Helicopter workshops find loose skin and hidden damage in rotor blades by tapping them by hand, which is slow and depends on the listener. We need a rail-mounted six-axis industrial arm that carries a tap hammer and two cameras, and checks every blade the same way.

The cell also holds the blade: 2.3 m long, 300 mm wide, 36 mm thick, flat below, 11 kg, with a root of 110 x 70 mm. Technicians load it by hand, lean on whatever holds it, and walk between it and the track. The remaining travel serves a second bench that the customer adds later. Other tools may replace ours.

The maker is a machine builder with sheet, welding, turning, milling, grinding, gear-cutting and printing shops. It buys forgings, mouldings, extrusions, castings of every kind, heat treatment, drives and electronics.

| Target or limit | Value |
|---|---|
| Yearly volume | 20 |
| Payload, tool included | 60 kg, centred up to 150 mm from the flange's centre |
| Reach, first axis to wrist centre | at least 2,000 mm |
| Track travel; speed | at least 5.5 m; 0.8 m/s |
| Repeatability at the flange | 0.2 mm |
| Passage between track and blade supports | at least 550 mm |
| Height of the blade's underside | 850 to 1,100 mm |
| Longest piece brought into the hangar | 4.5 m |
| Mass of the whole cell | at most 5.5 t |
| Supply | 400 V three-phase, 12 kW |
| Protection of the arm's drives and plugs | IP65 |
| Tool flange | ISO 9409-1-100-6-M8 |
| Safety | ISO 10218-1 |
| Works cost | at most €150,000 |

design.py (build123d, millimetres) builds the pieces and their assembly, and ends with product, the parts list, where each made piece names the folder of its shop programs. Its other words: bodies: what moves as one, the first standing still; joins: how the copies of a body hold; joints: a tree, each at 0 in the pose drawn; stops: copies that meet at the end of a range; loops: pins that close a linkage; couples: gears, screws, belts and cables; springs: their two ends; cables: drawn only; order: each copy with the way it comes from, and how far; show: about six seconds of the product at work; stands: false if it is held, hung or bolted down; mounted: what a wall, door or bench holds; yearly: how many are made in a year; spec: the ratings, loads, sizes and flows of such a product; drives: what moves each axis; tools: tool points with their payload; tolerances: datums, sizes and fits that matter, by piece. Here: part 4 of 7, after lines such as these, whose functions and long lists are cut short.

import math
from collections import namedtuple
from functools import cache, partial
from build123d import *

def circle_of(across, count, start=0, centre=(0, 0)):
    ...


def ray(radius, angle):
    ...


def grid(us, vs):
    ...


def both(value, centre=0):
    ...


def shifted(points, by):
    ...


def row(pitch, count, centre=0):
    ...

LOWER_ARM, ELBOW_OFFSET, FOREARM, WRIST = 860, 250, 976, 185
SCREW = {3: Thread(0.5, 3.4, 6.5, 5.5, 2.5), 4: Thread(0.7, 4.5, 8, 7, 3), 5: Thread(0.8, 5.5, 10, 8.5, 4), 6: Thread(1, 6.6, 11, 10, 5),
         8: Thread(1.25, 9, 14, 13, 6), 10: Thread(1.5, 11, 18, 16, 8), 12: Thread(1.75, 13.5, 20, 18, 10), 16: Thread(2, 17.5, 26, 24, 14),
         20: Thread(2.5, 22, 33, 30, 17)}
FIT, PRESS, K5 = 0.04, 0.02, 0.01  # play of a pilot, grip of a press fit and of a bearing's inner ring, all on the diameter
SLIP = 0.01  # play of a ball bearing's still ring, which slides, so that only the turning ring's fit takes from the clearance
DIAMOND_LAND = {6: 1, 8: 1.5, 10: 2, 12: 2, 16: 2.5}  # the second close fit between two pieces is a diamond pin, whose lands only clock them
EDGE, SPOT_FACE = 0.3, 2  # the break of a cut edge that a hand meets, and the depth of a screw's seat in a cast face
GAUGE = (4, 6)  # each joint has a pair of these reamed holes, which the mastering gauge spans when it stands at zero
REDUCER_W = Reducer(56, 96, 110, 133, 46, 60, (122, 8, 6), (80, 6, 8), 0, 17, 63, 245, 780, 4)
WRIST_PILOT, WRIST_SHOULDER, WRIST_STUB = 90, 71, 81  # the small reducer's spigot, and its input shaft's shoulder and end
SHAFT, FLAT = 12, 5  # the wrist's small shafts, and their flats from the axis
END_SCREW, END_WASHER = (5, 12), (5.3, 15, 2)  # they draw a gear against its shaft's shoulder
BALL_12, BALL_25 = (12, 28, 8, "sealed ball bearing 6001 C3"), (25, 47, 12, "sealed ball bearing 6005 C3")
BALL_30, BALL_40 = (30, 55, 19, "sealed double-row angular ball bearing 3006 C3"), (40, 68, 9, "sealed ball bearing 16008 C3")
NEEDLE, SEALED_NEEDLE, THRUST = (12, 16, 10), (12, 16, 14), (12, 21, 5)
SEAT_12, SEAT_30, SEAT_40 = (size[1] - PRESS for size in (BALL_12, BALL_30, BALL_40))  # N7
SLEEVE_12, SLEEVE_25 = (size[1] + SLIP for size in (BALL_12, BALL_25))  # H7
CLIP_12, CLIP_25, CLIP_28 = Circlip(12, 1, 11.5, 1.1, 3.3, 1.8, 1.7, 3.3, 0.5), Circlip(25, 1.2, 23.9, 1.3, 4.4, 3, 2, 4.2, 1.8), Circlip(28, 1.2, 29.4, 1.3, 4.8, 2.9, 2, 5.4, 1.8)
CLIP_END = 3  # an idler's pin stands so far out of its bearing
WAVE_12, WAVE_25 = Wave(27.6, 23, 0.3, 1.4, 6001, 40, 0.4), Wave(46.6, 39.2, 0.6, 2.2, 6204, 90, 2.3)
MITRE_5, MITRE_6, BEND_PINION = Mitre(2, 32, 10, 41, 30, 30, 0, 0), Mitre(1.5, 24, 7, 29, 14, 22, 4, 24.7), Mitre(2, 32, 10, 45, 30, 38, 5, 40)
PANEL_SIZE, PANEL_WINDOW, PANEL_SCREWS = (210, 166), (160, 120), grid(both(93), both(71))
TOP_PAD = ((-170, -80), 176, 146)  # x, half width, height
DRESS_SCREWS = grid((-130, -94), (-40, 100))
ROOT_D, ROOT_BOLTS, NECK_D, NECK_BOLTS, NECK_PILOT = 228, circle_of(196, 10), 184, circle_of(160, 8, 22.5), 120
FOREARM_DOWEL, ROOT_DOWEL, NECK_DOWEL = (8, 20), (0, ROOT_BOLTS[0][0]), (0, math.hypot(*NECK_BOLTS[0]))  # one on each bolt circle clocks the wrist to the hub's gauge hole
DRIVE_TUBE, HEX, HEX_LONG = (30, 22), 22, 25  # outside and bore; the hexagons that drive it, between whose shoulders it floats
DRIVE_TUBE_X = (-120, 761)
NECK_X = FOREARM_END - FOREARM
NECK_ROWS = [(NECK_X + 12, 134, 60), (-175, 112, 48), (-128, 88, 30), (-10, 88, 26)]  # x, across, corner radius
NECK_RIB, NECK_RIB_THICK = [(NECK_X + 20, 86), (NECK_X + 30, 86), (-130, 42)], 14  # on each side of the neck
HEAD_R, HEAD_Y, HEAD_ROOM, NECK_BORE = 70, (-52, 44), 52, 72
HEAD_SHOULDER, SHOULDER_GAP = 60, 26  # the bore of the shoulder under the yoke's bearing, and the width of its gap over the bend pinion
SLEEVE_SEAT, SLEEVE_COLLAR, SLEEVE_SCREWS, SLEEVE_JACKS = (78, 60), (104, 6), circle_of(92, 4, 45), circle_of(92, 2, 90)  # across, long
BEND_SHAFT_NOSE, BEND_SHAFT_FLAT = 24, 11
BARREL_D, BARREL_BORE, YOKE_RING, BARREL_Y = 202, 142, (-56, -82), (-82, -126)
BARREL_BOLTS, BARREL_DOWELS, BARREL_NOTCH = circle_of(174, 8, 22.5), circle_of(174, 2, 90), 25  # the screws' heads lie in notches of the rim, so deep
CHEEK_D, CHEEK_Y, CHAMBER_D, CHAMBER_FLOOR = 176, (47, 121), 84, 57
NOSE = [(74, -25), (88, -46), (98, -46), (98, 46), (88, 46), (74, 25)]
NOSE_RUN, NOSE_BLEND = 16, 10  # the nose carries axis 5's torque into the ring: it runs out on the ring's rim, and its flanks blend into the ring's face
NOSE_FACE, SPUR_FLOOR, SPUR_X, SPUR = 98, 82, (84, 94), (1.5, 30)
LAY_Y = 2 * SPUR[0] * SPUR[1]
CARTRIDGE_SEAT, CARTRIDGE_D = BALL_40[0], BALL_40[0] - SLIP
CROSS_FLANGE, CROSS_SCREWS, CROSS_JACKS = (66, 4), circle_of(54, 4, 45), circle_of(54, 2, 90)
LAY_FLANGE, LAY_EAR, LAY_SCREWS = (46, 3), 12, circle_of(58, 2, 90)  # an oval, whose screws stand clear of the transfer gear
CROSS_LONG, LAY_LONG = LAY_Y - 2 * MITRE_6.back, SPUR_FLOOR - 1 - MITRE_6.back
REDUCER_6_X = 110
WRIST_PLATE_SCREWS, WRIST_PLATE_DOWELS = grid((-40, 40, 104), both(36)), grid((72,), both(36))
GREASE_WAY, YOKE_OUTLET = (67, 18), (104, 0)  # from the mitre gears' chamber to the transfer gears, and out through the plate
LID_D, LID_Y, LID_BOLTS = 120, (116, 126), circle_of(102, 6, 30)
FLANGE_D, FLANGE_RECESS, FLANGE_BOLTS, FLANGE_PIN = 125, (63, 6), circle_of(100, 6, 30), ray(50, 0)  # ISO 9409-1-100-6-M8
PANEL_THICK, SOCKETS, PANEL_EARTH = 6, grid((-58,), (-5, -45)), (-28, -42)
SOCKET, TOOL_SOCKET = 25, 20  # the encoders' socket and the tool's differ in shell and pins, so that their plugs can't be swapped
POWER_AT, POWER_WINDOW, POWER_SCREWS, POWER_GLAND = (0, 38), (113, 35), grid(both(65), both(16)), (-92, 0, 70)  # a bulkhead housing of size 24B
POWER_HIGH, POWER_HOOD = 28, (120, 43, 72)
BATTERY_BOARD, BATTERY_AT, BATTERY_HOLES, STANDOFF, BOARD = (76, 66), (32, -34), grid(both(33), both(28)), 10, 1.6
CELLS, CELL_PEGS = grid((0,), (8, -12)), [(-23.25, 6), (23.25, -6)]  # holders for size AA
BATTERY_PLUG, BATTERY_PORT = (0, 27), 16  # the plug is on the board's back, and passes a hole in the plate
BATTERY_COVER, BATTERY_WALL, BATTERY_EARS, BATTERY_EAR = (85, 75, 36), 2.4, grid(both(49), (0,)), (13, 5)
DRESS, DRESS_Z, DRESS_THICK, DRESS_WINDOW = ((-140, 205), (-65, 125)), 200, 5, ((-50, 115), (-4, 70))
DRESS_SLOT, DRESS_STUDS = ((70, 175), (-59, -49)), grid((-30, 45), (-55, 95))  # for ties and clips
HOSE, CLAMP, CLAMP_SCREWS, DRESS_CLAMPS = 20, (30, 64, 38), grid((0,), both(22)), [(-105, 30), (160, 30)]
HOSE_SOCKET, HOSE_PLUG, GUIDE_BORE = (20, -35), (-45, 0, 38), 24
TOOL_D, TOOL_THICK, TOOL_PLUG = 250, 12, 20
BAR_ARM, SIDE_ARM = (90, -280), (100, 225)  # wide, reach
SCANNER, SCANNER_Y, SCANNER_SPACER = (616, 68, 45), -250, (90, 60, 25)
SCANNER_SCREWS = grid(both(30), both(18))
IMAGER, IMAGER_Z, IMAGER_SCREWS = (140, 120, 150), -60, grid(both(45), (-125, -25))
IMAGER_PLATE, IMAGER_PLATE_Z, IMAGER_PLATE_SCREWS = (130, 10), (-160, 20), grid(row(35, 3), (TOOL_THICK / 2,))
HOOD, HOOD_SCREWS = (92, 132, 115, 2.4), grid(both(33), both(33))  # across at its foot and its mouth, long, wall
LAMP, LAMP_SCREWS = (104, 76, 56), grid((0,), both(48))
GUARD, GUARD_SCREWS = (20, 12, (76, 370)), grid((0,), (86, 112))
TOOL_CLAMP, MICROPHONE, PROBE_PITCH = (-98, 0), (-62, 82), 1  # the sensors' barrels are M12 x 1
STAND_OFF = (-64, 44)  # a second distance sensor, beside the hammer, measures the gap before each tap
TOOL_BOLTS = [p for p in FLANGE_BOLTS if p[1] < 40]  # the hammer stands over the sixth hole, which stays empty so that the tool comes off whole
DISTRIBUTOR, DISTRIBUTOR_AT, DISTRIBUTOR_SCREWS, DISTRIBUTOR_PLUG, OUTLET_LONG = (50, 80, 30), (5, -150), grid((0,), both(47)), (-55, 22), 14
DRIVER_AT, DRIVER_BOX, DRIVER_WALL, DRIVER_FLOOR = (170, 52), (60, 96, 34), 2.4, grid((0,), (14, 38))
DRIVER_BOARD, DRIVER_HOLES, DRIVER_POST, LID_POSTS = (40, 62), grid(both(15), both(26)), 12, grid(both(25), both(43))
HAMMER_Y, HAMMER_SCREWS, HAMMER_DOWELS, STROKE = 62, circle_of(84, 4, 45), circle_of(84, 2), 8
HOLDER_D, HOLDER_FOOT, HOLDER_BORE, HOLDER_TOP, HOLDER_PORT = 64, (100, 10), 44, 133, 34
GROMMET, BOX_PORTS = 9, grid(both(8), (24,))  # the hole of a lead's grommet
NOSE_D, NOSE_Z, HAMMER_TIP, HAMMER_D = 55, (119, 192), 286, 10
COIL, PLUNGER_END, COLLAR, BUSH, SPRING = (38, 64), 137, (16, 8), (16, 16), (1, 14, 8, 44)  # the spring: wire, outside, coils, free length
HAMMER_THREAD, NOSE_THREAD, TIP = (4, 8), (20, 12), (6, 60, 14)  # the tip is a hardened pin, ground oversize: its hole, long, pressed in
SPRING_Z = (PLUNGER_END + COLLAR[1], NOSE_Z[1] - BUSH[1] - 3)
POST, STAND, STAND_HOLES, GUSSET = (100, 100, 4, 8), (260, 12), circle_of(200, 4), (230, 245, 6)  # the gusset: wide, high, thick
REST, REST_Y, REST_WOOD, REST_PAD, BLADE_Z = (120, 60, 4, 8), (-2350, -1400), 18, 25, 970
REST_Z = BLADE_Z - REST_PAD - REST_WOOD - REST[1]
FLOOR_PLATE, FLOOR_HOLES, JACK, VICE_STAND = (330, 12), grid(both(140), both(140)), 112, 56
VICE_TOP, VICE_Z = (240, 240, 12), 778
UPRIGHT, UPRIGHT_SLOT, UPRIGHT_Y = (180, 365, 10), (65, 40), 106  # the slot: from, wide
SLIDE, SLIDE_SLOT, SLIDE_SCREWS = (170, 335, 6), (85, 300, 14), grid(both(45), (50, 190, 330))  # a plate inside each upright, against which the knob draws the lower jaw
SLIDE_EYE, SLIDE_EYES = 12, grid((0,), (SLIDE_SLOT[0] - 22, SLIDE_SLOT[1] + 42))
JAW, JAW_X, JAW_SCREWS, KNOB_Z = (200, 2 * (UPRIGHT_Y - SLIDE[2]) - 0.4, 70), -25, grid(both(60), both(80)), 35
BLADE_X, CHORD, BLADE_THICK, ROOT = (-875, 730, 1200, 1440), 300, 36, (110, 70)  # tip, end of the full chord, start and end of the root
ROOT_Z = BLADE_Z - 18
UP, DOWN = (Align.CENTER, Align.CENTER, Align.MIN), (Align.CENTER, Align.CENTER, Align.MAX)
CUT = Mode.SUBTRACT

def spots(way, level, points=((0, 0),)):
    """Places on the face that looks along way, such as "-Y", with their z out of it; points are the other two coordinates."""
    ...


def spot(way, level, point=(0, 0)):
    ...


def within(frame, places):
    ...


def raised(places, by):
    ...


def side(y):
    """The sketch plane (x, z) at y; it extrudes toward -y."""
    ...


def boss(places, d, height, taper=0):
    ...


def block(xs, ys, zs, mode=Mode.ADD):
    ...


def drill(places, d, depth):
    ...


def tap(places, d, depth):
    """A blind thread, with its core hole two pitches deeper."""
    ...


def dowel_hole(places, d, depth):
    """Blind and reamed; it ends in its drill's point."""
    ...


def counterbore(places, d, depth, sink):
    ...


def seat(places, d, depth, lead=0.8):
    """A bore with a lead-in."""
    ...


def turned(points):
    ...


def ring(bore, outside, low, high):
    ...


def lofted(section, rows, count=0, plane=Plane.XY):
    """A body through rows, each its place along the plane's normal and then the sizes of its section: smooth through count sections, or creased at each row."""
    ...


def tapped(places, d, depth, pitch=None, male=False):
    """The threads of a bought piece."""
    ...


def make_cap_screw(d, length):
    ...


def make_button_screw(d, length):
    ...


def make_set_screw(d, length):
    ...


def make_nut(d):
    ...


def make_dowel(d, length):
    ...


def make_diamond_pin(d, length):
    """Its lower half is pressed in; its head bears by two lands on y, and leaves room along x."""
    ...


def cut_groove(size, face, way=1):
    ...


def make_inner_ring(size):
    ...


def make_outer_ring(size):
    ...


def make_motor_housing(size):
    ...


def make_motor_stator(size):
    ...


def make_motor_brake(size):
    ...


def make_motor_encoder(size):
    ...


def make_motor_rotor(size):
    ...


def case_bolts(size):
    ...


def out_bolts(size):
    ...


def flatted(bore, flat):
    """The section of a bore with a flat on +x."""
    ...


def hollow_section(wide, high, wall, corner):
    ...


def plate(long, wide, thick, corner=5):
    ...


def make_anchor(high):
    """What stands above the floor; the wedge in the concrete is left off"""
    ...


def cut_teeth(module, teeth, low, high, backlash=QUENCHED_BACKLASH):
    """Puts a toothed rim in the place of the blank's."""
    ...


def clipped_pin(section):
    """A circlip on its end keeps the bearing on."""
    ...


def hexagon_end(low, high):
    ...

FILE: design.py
def neck_section(across, radius):
    return [(s * across / 2, t * across / 2, radius) for s, t in ((1, -1), (1, 1), (-1, 1), (-1, -1))]


@cache
def head_outside():
    with BuildPart() as body:
        add(lofted(neck_section, NECK_ROWS, 9, Plane.YZ))
        add(spot("+X", 0) * turned([(0, NECK_X - 4), (NECK_PILOT - FIT, NECK_X - 4, 0.8), (NECK_PILOT - FIT, NECK_X), (NECK_D, NECK_X), (NECK_D, NECK_X + 22, 3), (130, NECK_X + 26), (0, NECK_X + 26)]))
        add(spot("+Y", 0) * turned([(0, HEAD_Y[0]), (2 * HEAD_R - 1, HEAD_Y[0]), (2 * HEAD_R + 1, 0), (2 * HEAD_R - 2, HEAD_Y[1] + 1, 4), (0, HEAD_Y[1] + 1)]))
        with BuildSketch():
            Polygon(*((x, -y) for x, y in NECK_RIB), *NECK_RIB[::-1], align=None)
        extrude(amount=NECK_RIB_THICK / 2, both=True)
        drill([HEAD_NIPPLE * Pos(0, 0, 3)], 14, 3)
    return body.part


@cache
def head_room():
    with BuildPart() as room:
        boss(spots("+X", NECK_X - 4), NECK_BORE, -NECK_X - 10)
        add(spot("+Y", 0) * turned([(0, HEAD_Y[0]), (74, HEAD_Y[0]), (74, -38), (2 * HEAD_ROOM, -28, 6), (2 * HEAD_ROOM, 31, 8), (HEAD_SHOULDER, 31), (HEAD_SHOULDER, HEAD_Y[1] + 1), (0, HEAD_Y[1] + 1)]))
        block((-HEAD_ROOM, 0), (0, NECK_BORE / 2 + 0.5), both(SHOULDER_GAP / 2))
    return room.part


JOINT_5 = spot("+Y", HEAD_Y[0] - REDUCER_W.high)
HEAD_NIPPLE, HEAD_OUTLET = spot("+Z", 43, (-95, 0)), spot("+X", HEAD_R - 1, (12, 0))


def make_wrist_head():
    with BuildPart() as head:
        add(head_outside())
        add(head_room(), mode=CUT)
        seat(spots("-X", NECK_X - 4), *SLEEVE_SEAT)
        tap(spots("-X", NECK_X - 4, SLEEVE_SCREWS), 5, 12)
        dowel_hole([spot("-X", NECK_X, NECK_DOWEL)], FOREARM_DOWEL[0], FOREARM_DOWEL[1] / 2)
        tap(within(spot("+X", 0), spots("-Z", NECK_X, NECK_BOLTS)), 10, 16)
        seat(spots("-Y", HEAD_Y[0]), WRIST_PILOT, 3)
        tap(within(JOINT_5, spots("-Z", REDUCER_W.high, case_bolts(REDUCER_W))), 6, 12)
        seat(spots("+Y", HEAD_Y[1] + 1), SEAT_40, BALL_40[2] + 1)
        drill([HEAD_NIPPLE], 6, 9)
        dowel_hole(spots("+Z", HEAD_R, [(0, 25)]), *GAUGE)
        drill(raised([HEAD_OUTLET], 3), 6, HEAD_R - HEAD_ROOM + 4)
    return head.part


SLEEVE_X = (NECK_X - 4, -BEND_PINION.back)
SLEEVE_BACK, SLEEVE_PILOT = SLEEVE_X[0] - SLEEVE_COLLAR[1], SLEEVE_X[0] + SLEEVE_SEAT[1] - 6
# The front bearing takes the pinion's thrust to the sleeve; the rear one floats, on a wave washer
BEND_BEARINGS = (SLEEVE_X[0] + 58 - BALL_25[2], SLEEVE_X[1] - BALL_25[2])
BEND_SPRING = BEND_BEARINGS[0] + BALL_25[2]
BEND_SLEEVE = [(SLEEVE_25, SLEEVE_BACK, 0.8), (SLEEVE_COLLAR[0], SLEEVE_BACK, 0.5), (SLEEVE_COLLAR[0], SLEEVE_X[0]), (SLEEVE_SEAT[0] - FIT, SLEEVE_X[0]),
               (SLEEVE_SEAT[0] - FIT, SLEEVE_PILOT, 1), (60, SLEEVE_PILOT), (60, SLEEVE_X[1], 1), (SLEEVE_25, SLEEVE_X[1], 0.8),
               (SLEEVE_25, BEND_BEARINGS[1]), (41, BEND_BEARINGS[1]), (41, BEND_SPRING + WAVE_25.high), (SLEEVE_25, BEND_SPRING + WAVE_25.high)]
BEND_SHAFT_X = (DRIVE_TUBE_X[1] - FOREARM - HEX_LONG + 3, -MITRE_6.back - THRUST[2])
BEND_SHAFT = [(13, BEND_SHAFT_X[0], 0.5), (24.6, BEND_SHAFT_X[0], 1), (24.6, BEND_BEARINGS[0] - 8), (25 + K5, BEND_BEARINGS[0] - 8), (25 + K5, BEND_BEARINGS[0] + BALL_25[2]), (30, BEND_BEARINGS[0] + BALL_25[2]),
              (30, BEND_BEARINGS[1]), (25 + K5, BEND_BEARINGS[1]), (25 + K5, SLEEVE_X[1]), (BEND_SHAFT_NOSE, SLEEVE_X[1]), (BEND_SHAFT_NOSE, BEND_SHAFT_X[1], 0.5),
              (NEEDLE[1], BEND_SHAFT_X[1], 0.5), (NEEDLE[1], BEND_SHAFT_X[1] - NEEDLE[2]), (13, BEND_SHAFT_X[1] - NEEDLE[2])]


def make_bend_sleeve():
    with BuildPart() as sleeve:
        add(turned(BEND_SLEEVE))
        drill(spots("-Z", SLEEVE_BACK, SLEEVE_SCREWS), SCREW[5].clear, SLEEVE_COLLAR[1])
        drill(spots("-Z", SLEEVE_BACK, SLEEVE_JACKS), 5, SLEEVE_COLLAR[1])
    return sleeve.part


def make_bend_shaft():
    with BuildPart() as shaft:
        add(turned(BEND_SHAFT))
        cut_groove(CLIP_25, BEND_BEARINGS[0], -1)
        hexagon_end(BEND_SHAFT_X[0], DRIVE_TUBE_X[1] - FOREARM + 0.3)
        block((BEND_SHAFT_FLAT, 15), both(15), (SLEEVE_X[1], BEND_SHAFT_X[1]), CUT)
    return shaft.part


def make_thrust_washer(bore):
    """Half of a thrust bearing, with half of its balls."""
    return ring(bore, THRUST[1], 0, THRUST[2] / 2 - 0.01)


BARREL_FLOOR = HEAD_Y[0] - REDUCER_W.high
BARREL = [(BARREL_BORE, BARREL_Y[0], 1), (BARREL_D, BARREL_Y[0], 2), (BARREL_D, BARREL_Y[1], 4), (0, BARREL_Y[1]), (0, BARREL_FLOOR), (REDUCER_W.carrier, BARREL_FLOOR),
          (REDUCER_W.carrier, BARREL_FLOOR + 3, 0.6), (BARREL_BORE, BARREL_FLOOR + 3)]


def barrel_notches():
    """Their floors, which run out through the rim."""
    with BuildSketch(Plane.XY.offset(BARREL_Y[1] + BARREL_NOTCH)) as floors:
        for at in BARREL_BOLTS:
            SlotCenterPoint(Vector(at) * 1.2, at, SCREW[8].sink + 1)
    return floors.sketch.faces()


def make_barrel():
    with BuildPart() as barrel:
        add(turned(BARREL))
        counterbore(spots("-Z", BARREL_Y[1], out_bolts(REDUCER_W)), 8, BARREL_FLOOR - BARREL_Y[1], 8)
        extrude(barrel_notches(), amount=-BARREL_NOTCH, mode=CUT)
        drill(spots("-Z", BARREL_Y[1], BARREL_BOLTS), SCREW[8].clear, BARREL_Y[0] - BARREL_Y[1])
        dowel_hole(spots("+Z", BARREL_Y[0], BARREL_DOWELS), 8, 11)
    return barrel.part


def nose_blends():
    """Along both flanks of the nose, out to the ring's rim."""
    face, (inner, outer) = YOKE_RING[0], (Vector(x, YOKE_RING[0], -z) for x, z in NOSE[:2])
    with BuildPart() as blends:
        with BuildSketch(Plane(inner, (0, 1, 0), outer - inner)):
            with Locations((NOSE_BLEND, NOSE_BLEND)):
                Rectangle(NOSE_BLEND + 4, NOSE_BLEND + 4, align=Align.MAX)
                Circle(NOSE_BLEND, mode=CUT)
        extrude(amount=BARREL_D / 4)
        mirror(about=Plane.XY)
        add(spot("+Y", 0) * turned([(0, YOKE_RING[1]), (BARREL_D, YOKE_RING[1]), (BARREL_D, face), (BARREL_D - 5, face + NOSE_BLEND), (0, face + NOSE_BLEND)]), mode=Mode.INTERSECT)
    return blends.part


@cache
def yoke_casting():
    with BuildPart() as yoke:
        add(spot("+Y", 0) * turned([(0, CHEEK_Y[0]), (CHEEK_D, CHEEK_Y[0], 3), (CHEEK_D - 6, CHEEK_Y[1], 8), (0, CHEEK_Y[1])]))
        with BuildPart():
            with BuildSketch(side(CHEEK_Y[0] + 3)):
                Polygon(*NOSE, align=None)
            extrude(amount=CHEEK_Y[0] + 3 - YOKE_RING[0] + NOSE_RUN)
            with BuildSketch():
                Polygon((NOSE_FACE, YOKE_RING[0]), (NOSE[1][0] - 2, YOKE_RING[0] - NOSE_RUN), (NOSE_FACE, YOKE_RING[0] - NOSE_RUN), align=None)
            extrude(amount=BARREL_D / 2, both=True, mode=CUT)
        add(spot("+Y", 0) * turned([(BARREL_BORE, YOKE_RING[0]), (BARREL_D, YOKE_RING[0], 3), (BARREL_D, YOKE_RING[1]), (BARREL_BORE, YOKE_RING[1])]))
        add(nose_blends())
        with BuildSketch(side(CHEEK_Y[1])):
            Polygon((30, -72), (NOSE_FACE, NOSE[2][1]), (NOSE_FACE, NOSE[3][1]), (30, 72), align=None)
        extrude(amount=CHEEK_Y[1] - CHEEK_Y[0])
        with BuildSketch(Plane.YZ.offset(NOSE_FACE)):  # room of the transfer gears
            with Locations((LAY_Y / 2, 0)):
                SlotCenterToCenter(LAY_Y, 52)
        extrude(amount=SPUR_FLOOR - NOSE_FACE, mode=CUT)
    return yoke.part


YOKE_NIPPLE, LAY_FLOOR = spot("+Z", LID_Y[1], (0, 0)), MITRE_6.back + LAY_LONG - LAY_FLANGE[1]


def lay_oval(play=0):
    """The lay sleeve's flange: tangents join its round middle to an ear at each screw."""
    middle, ear, reach = LAY_FLANGE[0] / 2 + play, LAY_EAR / 2 + play, LAY_SCREWS[0][1]
    lean = math.degrees(math.asin((middle - ear) / reach))
    with BuildSketch() as oval:
        Circle(middle)
        with Locations(*LAY_SCREWS):
            Circle(ear)
        right = [ray(middle, lean), *shifted([ray(ear, lean)], (0, reach))]
        right = [*((u, -v) for u, v in right[::-1]), *right]
        Polygon(*right, *((-u, v) for u, v in right[::-1]), align=None)
    return oval.sketch


def make_yoke():
    with BuildPart() as yoke:
        add(yoke_casting())
        extrude(spot("+X", LAY_FLOOR, (LAY_Y, 0)) * lay_oval(1), amount=NOSE_FACE - LAY_FLOOR, mode=CUT)
        seat(spots("+X", LAY_FLOOR, [(LAY_Y, 0)]), CARTRIDGE_SEAT, LAY_LONG, 0.5)
        tap(spots("+X", LAY_FLOOR, shifted(LAY_SCREWS, (LAY_Y, 0))), 4, 10)
        dowel_hole(spots("+X", SPUR_FLOOR, [(LAY_Y / 2, 0)]), SHAFT, SPUR_FLOOR - NOSE[0][0] + 1)
        tap(spots("+X", NOSE_FACE, WRIST_PLATE_SCREWS), 6, 9)
        seat(spots("+Y", CHEEK_Y[1]), LID_D, CHEEK_Y[1] - LID_Y[0])
        drill(spots("+Y", CHEEK_Y[1]), CHAMBER_D, CHEEK_Y[1] - CHAMBER_FLOOR)
        seat(spots("+Y", CHAMBER_FLOOR), CARTRIDGE_SEAT, CHAMBER_FLOOR - CHEEK_Y[0] + 1, 0.5)
        drill(spots("+Y", CHAMBER_FLOOR, CROSS_SCREWS), 5, CHAMBER_FLOOR - CHEEK_Y[0])
        tap(spots("+Y", LID_Y[0], LID_BOLTS), 5, 10)
        tap(spots("-Y", BARREL_Y[0], BARREL_BOLTS), 8, 17)
        dowel_hole(spots("-Y", BARREL_Y[0], BARREL_DOWELS), 8, 10)
        dowel_hole(spots("+X", NOSE_FACE, WRIST_PLATE_DOWELS), 6, 10)
        dowel_hole(spots("+Z", CHEEK_D / 2, [(0, CHEEK_Y[0] + 13)]), *GAUGE)
        drill(spots("+X", SPUR_FLOOR, [GREASE_WAY]), 7, SPUR_FLOOR - CHAMBER_D / 2 + 8)
    return yoke.part


WRIST_LID = [(0, LID_Y[0]), (LID_D - 0.1, LID_Y[0], 0.5), (LID_D - 0.1, LID_Y[1], 2), (0, LID_Y[1])]


def make_wrist_lid():
    with BuildPart() as lid:
        add(turned(WRIST_LID))
        counterbore(spots("+Z", LID_Y[1], LID_BOLTS), 5, LID_Y[1] - LID_Y[0], 5)
        drill([YOKE_NIPPLE], 6, LID_Y[1] - LID_Y[0])
    return lid.part


def cartridge_section(long, flange, thick):
    """A sleeve with two bearings; z = 0 is its inner end, and the outer bearing floats on a wave washer."""
    width, floor = BALL_12[2], long - BALL_12[2] - WAVE_12.high
    return [(SLEEVE_12, 0, 0.5), (CARTRIDGE_D, 0, 0.8), (CARTRIDGE_D, long - thick), (flange, long - thick), (flange, long), (SLEEVE_12, long, 0.5),
            (SLEEVE_12, floor), (24, floor), (24, width), (SLEEVE_12, width)]


STUB = MITRE_6.back - MITRE_6.front - 1  # a shaft ends short of its gear's face


def stub_shaft_section(long, beyond):
    d = SHAFT + K5
    return [(0, -STUB), (d, -STUB, 0.5), (d, BALL_12[2]), (15, BALL_12[2]), (15, long - BALL_12[2]), (d, long - BALL_12[2]), (d, long + beyond, 0.5), (0, long + beyond)]


def stub_shaft(long, beyond):
    with BuildPart() as shaft:
        add(turned(stub_shaft_section(long, beyond)))
        for span in ((-STUB, 0), (long, long + beyond)):
            block((FLAT, SHAFT), both(SHAFT), span, CUT)
        tap([spot("-Z", -STUB), spot("+Z", long + beyond)], *END_SCREW)
    return shaft.part


CROSS_SHAFT, LAY_SHAFT = (CROSS_LONG, STUB), (LAY_LONG, WRIST_STUB - WRIST_SHOULDER)
CROSS_SLEEVE, LAY_SLEEVE = cartridge_section(CROSS_LONG, *CROSS_FLANGE), cartridge_section(LAY_LONG, 2 * LAY_SCREWS[0][1] + LAY_EAR + 2, LAY_FLANGE[1])


def make_cross_sleeve():
    with BuildPart() as sleeve:
        add(turned(CROSS_SLEEVE))
        drill(spots("+Z", CROSS_LONG, CROSS_SCREWS), SCREW[5].clear, CROSS_FLANGE[1])
        drill(spots("+Z", CROSS_LONG, CROSS_JACKS), 5, CROSS_FLANGE[1])
    return sleeve.part


def make_lay_sleeve():
    with BuildPart() as sleeve:
        add(turned(LAY_SLEEVE))
        extrude(lay_oval(), amount=LAY_LONG, mode=Mode.INTERSECT)
        drill(spots("+Z", LAY_LONG, LAY_SCREWS), SCREW[4].clear, LAY_FLANGE[1])
    return sleeve.part


def make_cross_shaft():
    return stub_shaft(*CROSS_SHAFT)


def make_lay_shaft():
    return stub_shaft(*LAY_SHAFT)


SPUR_TIP, SPUR_WIDE, SPUR_HUB = SPUR[0] * (SPUR[1] + 2), SPUR_X[1] - SPUR_X[0], 3
SPUR_SINK = WRIST_STUB - WRIST_SHOULDER + 0.5  # the floor that the end washer bears on
SPUR_BLANK = [(2 * FLAT - 0.2, 0), (16, 0), (16, SPUR_HUB), (SPUR_TIP, SPUR_HUB), (SPUR_TIP, SPUR_HUB + SPUR_WIDE), (18, SPUR_HUB + SPUR_WIDE), (18, SPUR_SINK), (2 * FLAT - 0.2, SPUR_SINK)]
SPUR_BORE = (SHAFT + 0.06, FLAT + 0.04)
IDLER_BLANK = [(24, 0), (SPUR_TIP, 0), (SPUR_TIP, SPUR_WIDE), (SEAT_12, SPUR_WIDE, 0.4), (SEAT_12, SPUR_WIDE - BALL_12[2]), (24, SPUR_WIDE - BALL_12[2])]
IDLER_PIN = [(0, NOSE[0][0]), (SHAFT + 3 * PRESS, NOSE[0][0], 0.5), (SHAFT + 3 * PRESS, SPUR_FLOOR), (16, SPUR_FLOOR), (16, SPUR_X[1] - BALL_12[2]), (SHAFT - SLIP, SPUR_X[1] - BALL_12[2]),
             (SHAFT - SLIP, SPUR_X[1] + CLIP_END, 0.5), (0, SPUR_X[1] + CLIP_END)]


def make_transfer_gear():
    with BuildPart() as gear:
        add(turned(SPUR_BLANK))
        extrude(flatted(*SPUR_BORE), amount=SPUR_HUB + SPUR_WIDE, mode=CUT)
        cut_teeth(*SPUR, SPUR_HUB, SPUR_HUB + SPUR_WIDE)
    return gear.part


def make_idler():
    with BuildPart() as gear:
        add(turned(IDLER_BLANK))
        cut_teeth(*SPUR, 0, SPUR_WIDE)
    return gear.part


def make_idler_pin():
    return clipped_pin(IDLER_PIN)


def make_wrist_plate():
    """Closes the transfer gears and carries reducer 6; x and y are the yoke's y and z."""
    with BuildPart() as plate:
        for low, left in ((NOSE_FACE, YOKE_RING[0] + 2), (NOSE_FACE + 4, 0)):
            with BuildSketch(Plane.XY.offset(low)):
                with Locations(((left + CHEEK_Y[1]) / 2, 0)):
                    RectangleRounded(CHEEK_Y[1] - left, 2 * NOSE[3][1], 6)
                if not left:
                    Circle(69)
            extrude(amount=REDUCER_6_X - low)
        seat([Pos(0, 0, REDUCER_6_X)], WRIST_PILOT, 3)
        drill([Pos(0, 0, REDUCER_6_X)], 50, REDUCER_6_X - NOSE_FACE)
        drill(spots("+Z", REDUCER_6_X, [*case_bolts(REDUCER_W), *WRIST_PLATE_DOWELS, YOKE_OUTLET]), 6, REDUCER_6_X - NOSE_FACE)
        counterbore(spots("+Z", REDUCER_6_X, WRIST_PLATE_SCREWS), 6, REDUCER_6_X - NOSE_FACE, 6.5)
        dowel_hole(spots("+Y", 69, [(0, REDUCER_6_X - 4)]), *GAUGE)
    return plate.part


CARRIER_TURN = 15
CARRIER_BOLTS = circle_of(*REDUCER_W.out_bolts[:2], CARRIER_TURN)
FLANGE_BACK = REDUCER_6_X + REDUCER_W.high - WRIST
TOOL_FLANGE = [(0, FLANGE_BACK), (REDUCER_W.carrier, FLANGE_BACK), (REDUCER_W.carrier, FLANGE_BACK - 3, 0.6), (FLANGE_D, FLANGE_BACK - 3, 1), (FLANGE_D, 0, 1), (FLANGE_RECESS[0], 0, 0.6),
               (FLANGE_RECESS[0], -FLANGE_RECESS[1]), (0, -FLANGE_RECESS[1])]


def make_tool_flange():
    with BuildPart() as flange:
        add(turned(TOOL_FLANGE))
        counterbore(spots("+Z", 0, CARRIER_BOLTS), 8, -FLANGE_BACK, 8.5)
        tap(spots("+Z", 0, FLANGE_BOLTS), 8, 9)
        drill(spots("+Z", 0, [FLANGE_PIN]), 8, 8)
        dowel_hole(spots("+Y", FLANGE_D / 2, [(0, FLANGE_BACK + 3)]), *GAUGE)
    return flange.part


def make_connector_plate():
    top = partial(spots, "+Z", PANEL_THICK)
    with BuildPart() as panel:
        plate(*PANEL_SIZE, PANEL_THICK, 10)
        with BuildSketch():
            with Locations(POWER_AT):
                RectangleRounded(*POWER_WINDOW, 3)
        extrude(amount=PANEL_THICK, mode=CUT)
        drill(top(PANEL_SCREWS), SCREW[6].clear, PANEL_THICK)
        drill(top(shifted(BATTERY_HOLES, BATTERY_AT)), 3, PANEL_THICK)
        drill(top(shifted(POWER_SCREWS, POWER_AT) + shifted(BATTERY_EARS, BATTERY_AT)), 4, PANEL_THICK)
        drill(top(shifted([BATTERY_PLUG], BATTERY_AT)), BATTERY_PORT, PANEL_THICK)
        drill(top([PANEL_EARTH]), 6, PANEL_THICK)
        drill(top(SOCKETS[:1]), SOCKET, PANEL_THICK)
        drill(top(SOCKETS[1:]), TOOL_SOCKET, PANEL_THICK)
    return panel.part


def make_power_socket():
    with BuildPart() as socket:
        plate(140, 43, 4, 4)
        plate(*POWER_HOOD[:2], POWER_HIGH, 8)
        block(both(30), both(26), (12, POWER_HIGH))  # locking lever
        with BuildSketch():
            RectangleRounded(POWER_WINDOW[0] - 6, POWER_WINDOW[1] - 1, 3)
        extrude(amount=-14)
        drill(spots("+Z", 4, POWER_SCREWS), SCREW[4].clear, 4)
    return socket.part


def make_power_plug():
    """The socket's hood, whose gland looks toward -x."""
    with BuildPart() as hood:
        with BuildSketch(Plane.XY.offset(POWER_HIGH)):
            RectangleRounded(*POWER_HOOD[:2], 8)
        extrude(amount=POWER_HOOD[2])
        chamfer(hood.faces().sort_by(Axis.Z)[-1].edges(), 3)
        boss(spots("-X", -50, [POWER_GLAND[1:]]), 40, -50 - POWER_GLAND[0])
    return hood.part


def make_socket(d):
    """A round bulkhead socket with its keyed plug."""
    return turned([(0, -22), (d - 4, -22), (d - 4, -12), (d, -12), (d, 0), (d + 8, 0), (d + 8, 5), (d, 5), (d, 12), (d + 6, 12), (d + 6, 30), (d + 1, 32), (d + 1, 52), (d - 4, 60), (0, 60)])


def make_standoff():
    with BuildPart() as standoff:
        with BuildSketch():
            RegularPolygon(2.75, 6, major_radius=False)
        extrude(amount=STANDOFF)
        boss(spots("-Z", 0), 3, 6)
        drill(spots("+Z", STANDOFF), 3, 6)
    return standoff.part


def bare_board(size, holes):
    with BuildPart() as board:
        plate(*size, BOARD, 2)
        drill(spots("+Z", BOARD, holes), 3.2, BOARD)
    return board.part


def make_battery_board():
    with BuildPart() as board:
        add(bare_board(BATTERY_BOARD, BATTERY_HOLES))
        drill(spots("+Z", BOARD, [peg for cell in CELLS for peg in shifted(CELL_PEGS, cell)]), 2.64, BOARD)
    return board.part


def make_battery_cover():
    wide, long, high = BATTERY_COVER
    with BuildPart() as cover:
        plate(*BATTERY_COVER, 5)
        with BuildSketch():
            SlotCenterToCenter(2 * BATTERY_EARS[1][0], BATTERY_EAR[0])
        extrude(amount=BATTERY_EAR[1])
        with BuildSketch():
            RectangleRounded(wide - 2 * BATTERY_WALL, long - 2 * BATTERY_WALL, 3)
        extrude(amount=high - BATTERY_WALL, mode=CUT)
        drill(spots("+Z", BATTERY_EAR[1], BATTERY_EARS), SCREW[4].clear, BATTERY_EAR[1])
    return cover.part


def make_driver_board():
    return bare_board(DRIVER_BOARD, DRIVER_HOLES)


def clamp_screws(at):
    return [(at[0] + u, at[1] + v) for u, v in CLAMP_SCREWS]


def make_dress_plate():
    with BuildPart() as dress:
        with BuildSketch():
            for (xs, ys), corner, mode in ((DRESS, 8, Mode.ADD), (DRESS_WINDOW, 8, CUT), (DRESS_SLOT, 4, CUT)):
                with Locations((sum(xs) / 2, sum(ys) / 2)):
                    RectangleRounded(xs[1] - xs[0], ys[1] - ys[0], corner, mode=mode)
        extrude(amount=DRESS_THICK)
        chamfer(dress.faces().filter_by(Plane.XY).edges(), EDGE)
        drill(spots("+Z", DRESS_THICK, DRESS_STUDS), 6, DRESS_THICK)
        drill(spots("+Z", DRESS_THICK, DRESS_SCREWS), SCREW[8].clear, DRESS_THICK)
        drill(spots("+Z", DRESS_THICK, [HOSE_SOCKET]), SOCKET, DRESS_THICK)
        drill(spots("+Z", DRESS_THICK, [p for at in DRESS_CLAMPS for p in clamp_screws(at)]), SCREW[6].clear, DRESS_THICK)
    return dress.part


def make_dress_spacer():
    return ring(8.4, 20, 0, DRESS_Z - TOP_PAD[2])


def make_hose_clamp(bore):
    with BuildPart() as clamp:
        plate(*CLAMP)
        add(spot("+X", 0, (0, 20)) * turned([(0, -CLAMP[0] / 2), (bore + 4, -CLAMP[0] / 2), (bore, -8), (bore, 8), (bore + 4, CLAMP[0] / 2), (0, CLAMP[0] / 2)]), mode=CUT)
        drill(spots("-Z", 0, CLAMP_SCREWS), 6, 12)
    return clamp.part


def make_hose_socket():
    """A round bulkhead socket with its angled plug, which looks toward -x."""
    with BuildPart() as socket:
        add(turned([(0, -18), (SOCKET - 4, -18), (SOCKET - 4, -10), (SOCKET, -10), (SOCKET, 0), (SOCKET + 8, 0), (SOCKET + 8, 5), (SOCKET + 4, 5), (SOCKET + 4, 54, 4), (0, 54)]))
        boss(spots("-X", 0, [HOSE_PLUG[1:]]), HOSE + 6, -HOSE_PLUG[0])
    return socket.part


def make_distributor():
    """A box with lugs, the hose's plug and the sockets of the tool's leads."""
    wide, long, high = DISTRIBUTOR
    with BuildPart() as box:
        plate(*DISTRIBUTOR)
        plate(20, long + 28, 4)
        boss(spots("-X", -wide / 2, [(DISTRIBUTOR_PLUG[1], high / 2)]), 22, -wide / 2 - DISTRIBUTOR_PLUG[0])
        boss(OUTLETS, 10, OUTLET_LONG)
        drill(spots("+Z", 4, DISTRIBUTOR_SCREWS), SCREW[4].clear, 4)
    return box.part


TOOL_CLAMP_SCREWS = [(TOOL_CLAMP[0] + v, TOOL_CLAMP[1] + u) for u, v in CLAMP_SCREWS]
OUTLETS = spots("+X", DISTRIBUTOR[0] / 2, grid(row(18, 4), (DISTRIBUTOR[2] / 2,))) + spots("-X", -DISTRIBUTOR[0] / 2, grid(row(13, 3, -18), (DISTRIBUTOR[2] / 2,)))


def make_tool_plate():
    top = partial(spots, "+Z", TOOL_THICK)
    with BuildPart() as tool:
        with BuildSketch() as plan:
            Circle(TOOL_D / 2)
            Rectangle(BAR_ARM[0], -BAR_ARM[1], align=(Align.CENTER, Align.MAX))
            Rectangle(SIDE_ARM[1], SIDE_ARM[0], align=(Align.MIN, Align.CENTER))
            fillet([v for v in plan.vertices() if abs(math.hypot(v.X, v.Y) - TOOL_D / 2) < 0.01 and (v.X > 1 or v.Y < -1)], 12)
        extrude(amount=TOOL_THICK)
        chamfer(tool.faces().filter_by(Plane.XY).edges(), EDGE)
        counterbore(top(TOOL_BOLTS), 8, TOOL_THICK, 8)
        drill(top(), TOOL_PLUG, TOOL_THICK)
        drill(top([FLANGE_PIN]), 8, TOOL_THICK)
        drill(top(shifted(SCANNER_SCREWS, (0, SCANNER_Y)) + TOOL_CLAMP_SCREWS), SCREW[6].clear, TOOL_THICK)
        drill(top(shifted(HAMMER_SCREWS, (0, HAMMER_Y)) + GUARD_SCREWS), 5, TOOL_THICK)
        drill(top(shifted([(u, -v) for u, v in DRIVER_FLOOR], DRIVER_AT) + shifted(DISTRIBUTOR_SCREWS, DISTRIBUTOR_AT)), 4, TOOL_THICK)
        drill(top(shifted(HAMMER_DOWELS, (0, HAMMER_Y))), 6, TOOL_THICK)
        drill(top([MICROPHONE, STAND_OFF]), 12, TOOL_THICK)
        tap(spots("+X", SIDE_ARM[1], IMAGER_PLATE_SCREWS), 6, 14)
    return tool.part


CENTRING_PLUG = [(0, -5), (FLANGE_RECESS[0] - FIT, -5, 0.8), (FLANGE_RECESS[0] - FIT, 0), (TOOL_PLUG + 4 * PRESS, 0), (TOOL_PLUG + 4 * PRESS, TOOL_THICK - 1, 0.8), (0, TOOL_THICK - 1)]


def make_centring_plug():
    return turned(CENTRING_PLUG)


def make_scanner_spacer():
    with BuildPart() as spacer:
        Box(*SCANNER_SPACER, align=UP)
        drill(spots("+Z", SCANNER_SPACER[2], SCANNER_SCREWS), SCREW[6].clear, SCANNER_SPACER[2])
    return spacer.part


def make_scanner():
    long, wide, high = SCANNER
    with BuildPart() as scanner:
        with BuildSketch(Plane.YZ):
            with Locations((0, high / 2)):
                RectangleRounded(wide, high, 9)
        extrude(amount=long / 2, both=True)
        drill(spots("+Z", high, grid(both(long / 2 - 36), (0,))), 36, 3)  # projector and camera
        drill(spots("-Z", 0, SCANNER_SCREWS), 6, 10)
        boss(spots("-Z", 0, [(80, 0)]), 16, 24)
    return scanner.part


def make_imager_plate():
    wide, thick = IMAGER_PLATE
    with BuildPart() as holder:
        with BuildSketch():
            with Locations((0, sum(IMAGER_PLATE_Z) / 2)):
                RectangleRounded(wide, IMAGER_PLATE_Z[1] - IMAGER_PLATE_Z[0], 8)
        extrude(amount=thick)
        counterbore(spots("+Z", thick, IMAGER_PLATE_SCREWS), 6, thick, 6.2)
        drill(spots("+Z", thick, IMAGER_SCREWS), SCREW[6].clear, thick)
    return holder.part

LAMP_SEAT = spot("+Y", IMAGER_Z + IMAGER[2] / 2, (0, IMAGER[0] / 2)) * Rot(0, 0, 90)


def make_imager():
    """It looks along +z; x and y are the tool's y and z."""
    long, wide, high = IMAGER
    with BuildPart() as imager:
        with BuildSketch():
            with Locations((0, IMAGER_Z)):
                RectangleRounded(wide, high, 10)
        extrude(amount=long)
        add(Pos(0, IMAGER_Z, long) * turned([(0, 0), (54, 0), (54, 30), (46, 30), (46, 26), (0, 26)]))
        drill(spots("-Z", 0, IMAGER_SCREWS), 6, 10)
        drill(spots("+Z", long, shifted(HOOD_SCREWS, (0, IMAGER_Z))), 4, 8)
        drill(within(LAMP_SEAT, spots("+Z", 0, LAMP_SCREWS)), 5, 8)
        boss(spots("+X", wide / 2, [(IMAGER_Z, 30)]), 16, 24)
    return imager.part


def make_hood():
    foot, mouth, long, wall = HOOD
    flare = math.degrees(math.atan2(mouth - foot, 2 * long))
    with BuildPart() as hood:
        with BuildSketch():
            RectangleRounded(foot, foot, 8)
        extrude(amount=long, taper=-flare)
        with BuildSketch(Plane.XY.offset(4)):
            RectangleRounded(foot - 2 * wall, foot - 2 * wall, 8 - wall)
        extrude(amount=long, taper=-flare, mode=CUT)
        drill(spots("+Z", 4), 56, 4)
        drill(spots("+Z", 4, HOOD_SCREWS), SCREW[4].clear, 4)
    return hood.part


def make_lamp():
    with BuildPart() as lamp:
        plate(*LAMP, 6)
        plate(24, 110, 4, 4)
        drill(spots("+Z", 4, LAMP_SCREWS), SCREW[5].clear, 4)
        boss(spots("+Y", LAMP[1] / 2, [(34, 30)]), 12, 20)
    return lamp.part


def make_guard_arm():
    wide, thick, ys = GUARD
    with BuildPart() as arm:
        block(both(wide / 2), ys, (-thick, 0))
        drill(spots("+Z", 0, GUARD_SCREWS), SCREW[5].clear, thick)
        drill(spots("+Z", 0, [(0, ys[1] - 14)]), 12, thick)
    return arm.part


def make_probe(out, back):
    """A sensor in a barrel of M12 x 1, with its nut on z = 0 and its plug behind."""
    with BuildPart() as probe:
        add(turned([(0, -back - 20), (10, -back - 20), (10, -back), (12, -back), (12, out, 1), (0, out)]))
        with BuildSketch():
            RegularPolygon(8.5, 6, major_radius=False)
        extrude(amount=4)
    return probe.part


def make_driver_box():
    wide, long, high = DRIVER_BOX
    with BuildPart() as box:
        plate(*DRIVER_BOX, 5)
        with BuildSketch(Plane.XY.offset(3)):
            RectangleRounded(wide - 2 * DRIVER_WALL, long - 2 * DRIVER_WALL, 3)
        extrude(amount=high, mode=CUT)
        with BuildSketch():
            with Locations(*LID_POSTS):
                RectangleRounded(9, 9, 4)
        extrude(amount=high)
        boss(spots("+Z", 0, DRIVER_HOLES), 7, DRIVER_POST)
        drill(spots("+Z", high, LID_POSTS), 2.3, 11)
        drill(spots("+Z", DRIVER_POST, DRIVER_HOLES), 2.3, 9.5)
        drill(spots("+Z", 3, DRIVER_FLOOR), SCREW[4].clear, 3)
        drill(spots("-Y", -long / 2, BOX_PORTS), GROMMET, DRIVER_WALL)
    return box.part


def make_driver_lid():
    with BuildPart() as lid:
        plate(*DRIVER_BOX[:2], DRIVER_WALL, 5)
        drill(spots("+Z", DRIVER_WALL, LID_POSTS), 3.4, DRIVER_WALL)
    return lid.part


def make_grommet():
    return turned([(4.8, -6), (GROMMET + 0.5, -6, 0.6), (GROMMET + 0.5, 0), (GROMMET + 4, 0), (GROMMET + 4, 2, 0.6), (4.8, 2)])


def make_tapping_screw():
    return turned([(0, -9.5), (0.6, -9.5), (2.9, -7.2), (2.9, 0), (5.5, 0), (5.5, 1.4), (3.6, 2.4), (0, 2.4)])


HOLDER = [(HOLDER_BORE, 0, 0.8), (HOLDER_FOOT[0], 0, 0.5), (HOLDER_FOOT[0], HOLDER_FOOT[1], 1), (HOLDER_D, HOLDER_FOOT[1]), (HOLDER_D, HOLDER_TOP, 2), (HOLDER_BORE, HOLDER_TOP, 0.8)]
HOLDER_SCREWS = [spot(way, s * HOLDER_D / 2, (0, HOLDER_TOP - 8)) for way, s in (("+X", 1), ("-X", -1))]


def make_hammer_holder():
    with BuildPart() as holder:
        add(turned(HOLDER))
        drill(spots("+Z", HOLDER_FOOT[1], HAMMER_SCREWS), SCREW[5].clear, HOLDER_FOOT[1])
        drill(spots("+Z", HOLDER_FOOT[1], HAMMER_DOWELS), 6, HOLDER_FOOT[1])
        drill(HOLDER_SCREWS, 5, 12)
        drill(spots("+X", HOLDER_D / 2, [(0, HOLDER_PORT)]), GROMMET, 12)
    return holder.part


HAMMER_NOSE = [(NOSE_THREAD[0], NOSE_Z[0]), (HOLDER_BORE - FIT, NOSE_Z[0], 0.8), (HOLDER_BORE - FIT, HOLDER_TOP), (NOSE_D, HOLDER_TOP), (NOSE_D, NOSE_Z[1] - 8), (30, NOSE_Z[1]), (BUSH[0], NOSE_Z[1], 0.5),
               (BUSH[0], NOSE_Z[1] - BUSH[1]), (11, NOSE_Z[1] - BUSH[1]), (11, SPRING_Z[1]), (17.5, SPRING_Z[1]), (17.5, NOSE_Z[0] + NOSE_THREAD[1]), (NOSE_THREAD[0], NOSE_Z[0] + NOSE_THREAD[1])]


def make_hammer_nose():
    return turned(HAMMER_NOSE)


def make_bush():
    return turned([(HAMMER_D + 0.03, 0), (BUSH[0] + 3 * PRESS, 0, 0.4), (BUSH[0] + 3 * PRESS, BUSH[1], 0.4), (HAMMER_D + 0.03, BUSH[1])])


def plunger_rim(play, stroke):
    front = NOSE_Z[0] - 14
    return [(0, front - 44 - play), (16 + play, front - 44 - play), (16 + play, front + stroke), (6 + play, front + stroke)]


def make_solenoid():
    d, long = COIL
    return turned([(0, NOSE_Z[0] - long), (d, NOSE_Z[0] - long, 1), (d, NOSE_Z[0]), (20, NOSE_Z[0]), (20, NOSE_Z[0] + 10, 0.8), (6.06, NOSE_Z[0] + 10), *plunger_rim(0.06, STROKE)[::-1]])


def make_plunger():
    return turned([*plunger_rim(0, 0), (6, PLUNGER_END), (4, PLUNGER_END), (4, PLUNGER_END + 6), (0, PLUNGER_END + 6)])


HAMMER_END = HAMMER_TIP - TIP[1] + TIP[2]
HAMMER_ROD = [(0, PLUNGER_END), (COLLAR[0], PLUNGER_END, 1), (COLLAR[0], SPRING_Z[0]), (HAMMER_D - 0.02, SPRING_Z[0]), (HAMMER_D - 0.02, HAMMER_END, 0.5), (0, HAMMER_END)]


def make_hammer():
    with BuildPart() as hammer:
        add(turned(HAMMER_ROD))
        tap(spots("-Z", PLUNGER_END), *HAMMER_THREAD)
        dowel_hole(spots("+Z", HAMMER_END), TIP[0], TIP[2])
    return hammer.part


def make_hammer_spring():
    return ring(SPRING[1] - 2 * SPRING[0], SPRING[1], 0, SPRING_Z[1] - SPRING_Z[0])


def post(long):
    with BuildPart() as tube:
        extrude(hollow_section(*POST), amount=long)
    return tube.part


def make_rest_post():
    return post(REST_Z - STAND[1])


def make_vice_post():
    return post(VICE_Z - VICE_STAND - STAND[1])


def make_stand_plate():
    with BuildPart() as stand:
        plate(STAND[0], *STAND, 8)
        drill(spots("+Z", STAND[1], STAND_HOLES), SCREW[16].clear, STAND[1])
    return stand.part


def make_gusset():
    wide, high, thick = GUSSET
    neck = POST[0] / 2 - POST[3]
    with BuildPart() as gusset:
        with BuildSketch():
            Polygon((-wide / 2, 0), (wide / 2, 0), (wide / 2, 20), (neck + 8, high), (-neck - 8, high), (-wide / 2, 20), align=None)
        extrude(amount=thick)
    return gusset.part


def make_rest_arm():
    with BuildPart() as arm:
        extrude(side(REST_Y[1]) * hollow_section(*REST), amount=REST_Y[1] - REST_Y[0])
    return arm.part


def make_tube_plug():
    wide, high, wall, corner = REST
    with BuildPart() as plug:
        plate(wide, high, 3, corner)
        with BuildSketch():
            add(hollow_section(wide - 2 * wall + 0.6, high - 2 * wall + 0.6, 3, corner - wall))
        extrude(amount=-18)
    return plug.part


def rest_layer(thick):
    with BuildPart() as layer:
        plate(REST[0], REST_Y[1] - REST_Y[0], thick, 4)
    return layer.part


def make_rest_board():
    return rest_layer(REST_WOOD)


def make_rest_pad():
    return rest_layer(REST_PAD)


def make_floor_plate():
    with BuildPart() as floor:
        plate(FLOOR_PLATE[0], *FLOOR_PLATE, 8)
        chamfer(floor.edges().group_by(Axis.Z)[-1], EDGE)
        drill(spots("+Z", FLOOR_PLATE[1], FLOOR_HOLES), SCREW[16].clear, FLOOR_PLATE[1])
        drill(spots("+Z", FLOOR_PLATE[1], STAND_HOLES), 16, FLOOR_PLATE[1])
    return floor.part


def make_jack_stud():
    return turned([(0, -JACK), (16, -JACK, 0.6), (16, 0), (0, 0)])


def make_vice_plate():
    with BuildPart() as top:
        plate(*VICE_TOP, 8)
    return top.part


def make_upright():
    wide, high, thick = UPRIGHT
    low, slot = UPRIGHT_SLOT
    with BuildPart() as upright:
        with BuildSketch() as plan:
            Rectangle(wide, high, align=(Align.CENTER, Align.MIN))
            with Locations((0, high)):
                SlotCenterToCenter(2 * (high - low), slot, rotation=90, mode=CUT)
            fillet(plan.vertices().group_by(Axis.Y)[-1], 10)
        extrude(amount=thick)
        chamfer(upright.faces().filter_by(Plane.XY).edges(), EDGE)
        drill(spots("+Z", thick, SLIDE_SCREWS), SCREW[8].clear, thick)
    return upright.part


def make_slide_plate():
    """It shares the upright's x and y."""
    (wide, high, thick), (low, top, slot) = SLIDE, SLIDE_SLOT
    with BuildPart() as slide:
        with BuildSketch():
            with Locations((0, UPRIGHT[1] - high / 2)):
                RectangleRounded(wide, high, 10)
            with Locations((0, (low + top) / 2)):
                SlotCenterToCenter(top - low, slot, rotation=90, mode=CUT)
        extrude(amount=thick)
        chamfer(slide.faces().filter_by(Plane.XY).edges(), EDGE)
        drill(spots("+Z", thick, SLIDE_SCREWS), 8, thick)
        drill(spots("+Z", thick, SLIDE_EYES), SLIDE_EYE, thick)
    return slide.part


def jaw(lower):
    long, wide, high = JAW
    with BuildPart() as piece:
        block(both(long / 2, JAW_X), both(wide / 2), (0, high))
        if lower:
            tap(spots("+Z", high, shifted(JAW_SCREWS, (JAW_X, 0))), 12, 30)
        else:
            counterbore(spots("+Z", high, shifted(JAW_SCREWS, (JAW_X, 0))), 12, high, 20)
        for way, s in (("+Y", 1), ("-Y", -1)) if lower else ():
            tap(spots(way, s * wide / 2, [(0, KNOB_Z)]), 12, 38)
    return piece.part


def make_lower_jaw():
    return jaw(True)


def make_upper_jaw():
    return jaw(False)


def make_star_knob():
    """DIN 6336, 63 across, with a stud of M12 x 40."""
    with BuildPart() as knob:
        with BuildSketch(Plane.XY.offset(21)) as star:
            Circle(31.5)
            with PolarLocations(35, 7):
                Circle(9.5, mode=CUT)
            fillet(star.vertices(), 3.8)
        extrude(amount=19)
        add(turned([(0, -40), (12, -40, 1), (12, 0), (24, 0), (24, 22), (0, 22)]))
    return knob.part


def blade_section(x, chord, low, high, bluff):
    """Flat below; the nose lies toward -y."""
    nose, thick = -chord / 2, high - low
    upper = [(nose + chord * u, low + thick * (v + bluff * (1 - v) * 0.85)) for u, v in ((0.03, 0.66), (0.12, 0.92), (0.3, 1), (0.6, 0.76), (1, 0.06))]
    with BuildSketch(Plane.YZ.offset(x)) as section:
        with BuildLine():
            Spline((nose + 0.12 * chord, low), (nose + 0.02 * chord, low + 0.1 * thick), (nose, low + 0.35 * thick), *upper, tangents=[(-1, 0), (1, -0.2 * (1 - bluff))])
            Polyline(upper[-1], (chord / 2, low), (nose + 0.12 * chord, low))
        make_face()
    return section.sketch


def make_blade():
    tip, full, neck, end = BLADE_X
    airfoil = (CHORD, BLADE_Z, BLADE_Z + BLADE_THICK, 0)
    with BuildPart() as blade:
        loft([blade_section(tip, *airfoil), blade_section(full, *airfoil), blade_section(neck, ROOT[0] + 30, ROOT_Z - 10, ROOT_Z + ROOT[1] + 14, 1)], ruled=True, clean=False)
        add(Solid.make_box(end - neck + 10, *ROOT, Plane((neck - 10, -ROOT[0] / 2, ROOT_Z))), clean=False)
    return blade.part


PIECES, SHAPES, PLACES = {}, {}, {}
DUCTILE, CAST_ALU, ALU, SHEET_ALU = "ductile iron", "aluminium A356", "aluminium 6061-T6", "aluminium 5052-H32"
STEEL, S355, C45, GEAR_STEEL = "mild steel S235", "structural steel S355", "steel C45", "case-hardening steel 16MnCr5"
BLUE, GREY, WHITE, BLACK, ANODISED = "#12306e paint", "#c9ccce paint", "#dcdcd8 paint", "#151515 paint", "black anodised"


def enter(name, make, body, places, entry):
    """Notes copies of a piece, each with the body that it moves with."""
    PIECES.setdefault(name, entry)
    SHAPES.setdefault(name, make)
    PLACES.setdefault(name, []).extend((body, at) for at in (places if isinstance(places, list) else [places]))


def made(name, make, body, places, material, finish, **more):
    enter(name, make, body, places, {"folder": make.__name__[5:], "material": material, "finish": finish, **more})


def bought(name, make, body, places, sold_as, material="steel", finish="steel", **more):
    enter(name, make, body, places, {"bought": sold_as, "material": material, "finish": finish, **more})


def screws(name, body, places, d, length, finish="blackened steel"):
    enter(name, partial(make_cap_screw, d, length), body, places, {"bought": f"ISO4762 M{d}x{length}", "finish": finish})


def button_screws(name, body, places, d, length, finish="zinc steel"):
    enter(name, partial(make_button_screw, d, length), body, places, {"bought": f"ISO7380 M{d}x{length}", "finish": finish})


def set_screws(name, body, places, d, length):
    enter(name, partial(make_set_screw, d, length), body, places, {"bought": f"ISO4026 M{d}x{length}", "finish": "blackened steel"})


def nuts(name, body, places, d):
    enter(name, partial(make_nut, d), body, places, {"bought": f"ISO4032 M{d}", "finish": "zinc steel"})


def anchors(name, places, grip, length):
    high = grip + 26
    bought(f"{name} anchor", partial(make_anchor, high), "frame", places, f"wedge anchor M16 x {length}", finish="zinc steel", threads=tapped([Pos(0, 0, high)], 16, high, male=True))
    nuts(f"{name} anchor nut", "frame", raised(places, grip), 16)


def dowels(name, body, places, d, length):
    enter(name, partial(make_dowel, d, length), body, places, {"bought": f"ISO2338 {d}x{length}"})


def diamond_pin(name, body, at, mate, d, length):
    """Its head leaves room toward the place of the round fit that it goes with."""
    x, y, _ = (at.inverse() * mate).position
    bought(name, partial(make_diamond_pin, d, length), body, at * Rot(0, 0, math.degrees(math.atan2(y, x))), f"hardened and ground diamond dowel pin {d} x {length}, shank p6, head e8, lands of {DIAMOND_LAND[d]}")


def dowel_pair(stem, body, places, d, length):
    """A round dowel locates, and a diamond pin clocks."""
    dowels(f"{stem} dowel", body, places[0], d, length)
    diamond_pin(f"{stem} diamond pin", body, places[1], places[0], d, length)


def bearings(name, size, outer, inner, places):
    sold_as = "{3} {0} x {1} x {2}".format(*size)
    bought(f"{name} outer ring", partial(make_outer_ring, size), outer, places, sold_as)
    bought(f"{name} inner ring", partial(make_inner_ring, size), inner, places, sold_as)


def servo(name, size, body, shaft, at, turn=0):
    sold_as = f"AC servomotor 400 V {size.kw} kW, {size.torque} N m, 5000 rpm at most, with shaft seal, 24 V brake and absolute encoder"
    bought(f"{name} housing", partial(make_motor_housing, size), body, at, sold_as, "aluminium", "#202022 paint", grams=size.kg * 220)
    bought(f"{name} stator", partial(make_motor_stator, size), body, at, sold_as, "steel", "copper", grams=size.kg * 420)
    bought(f"{name} brake", partial(make_motor_brake, size), body, at, sold_as, grams=size.kg * 110)
    bought(f"{name} encoder", partial(make_motor_encoder, size), body, at, sold_as, "plastic", "green plastic", grams=size.kg * 10)
    bought(f"{name} rotor", partial(make_motor_rotor, size), shaft, at * Rot(0, 0, turn), sold_as, grams=size.kg * 240)
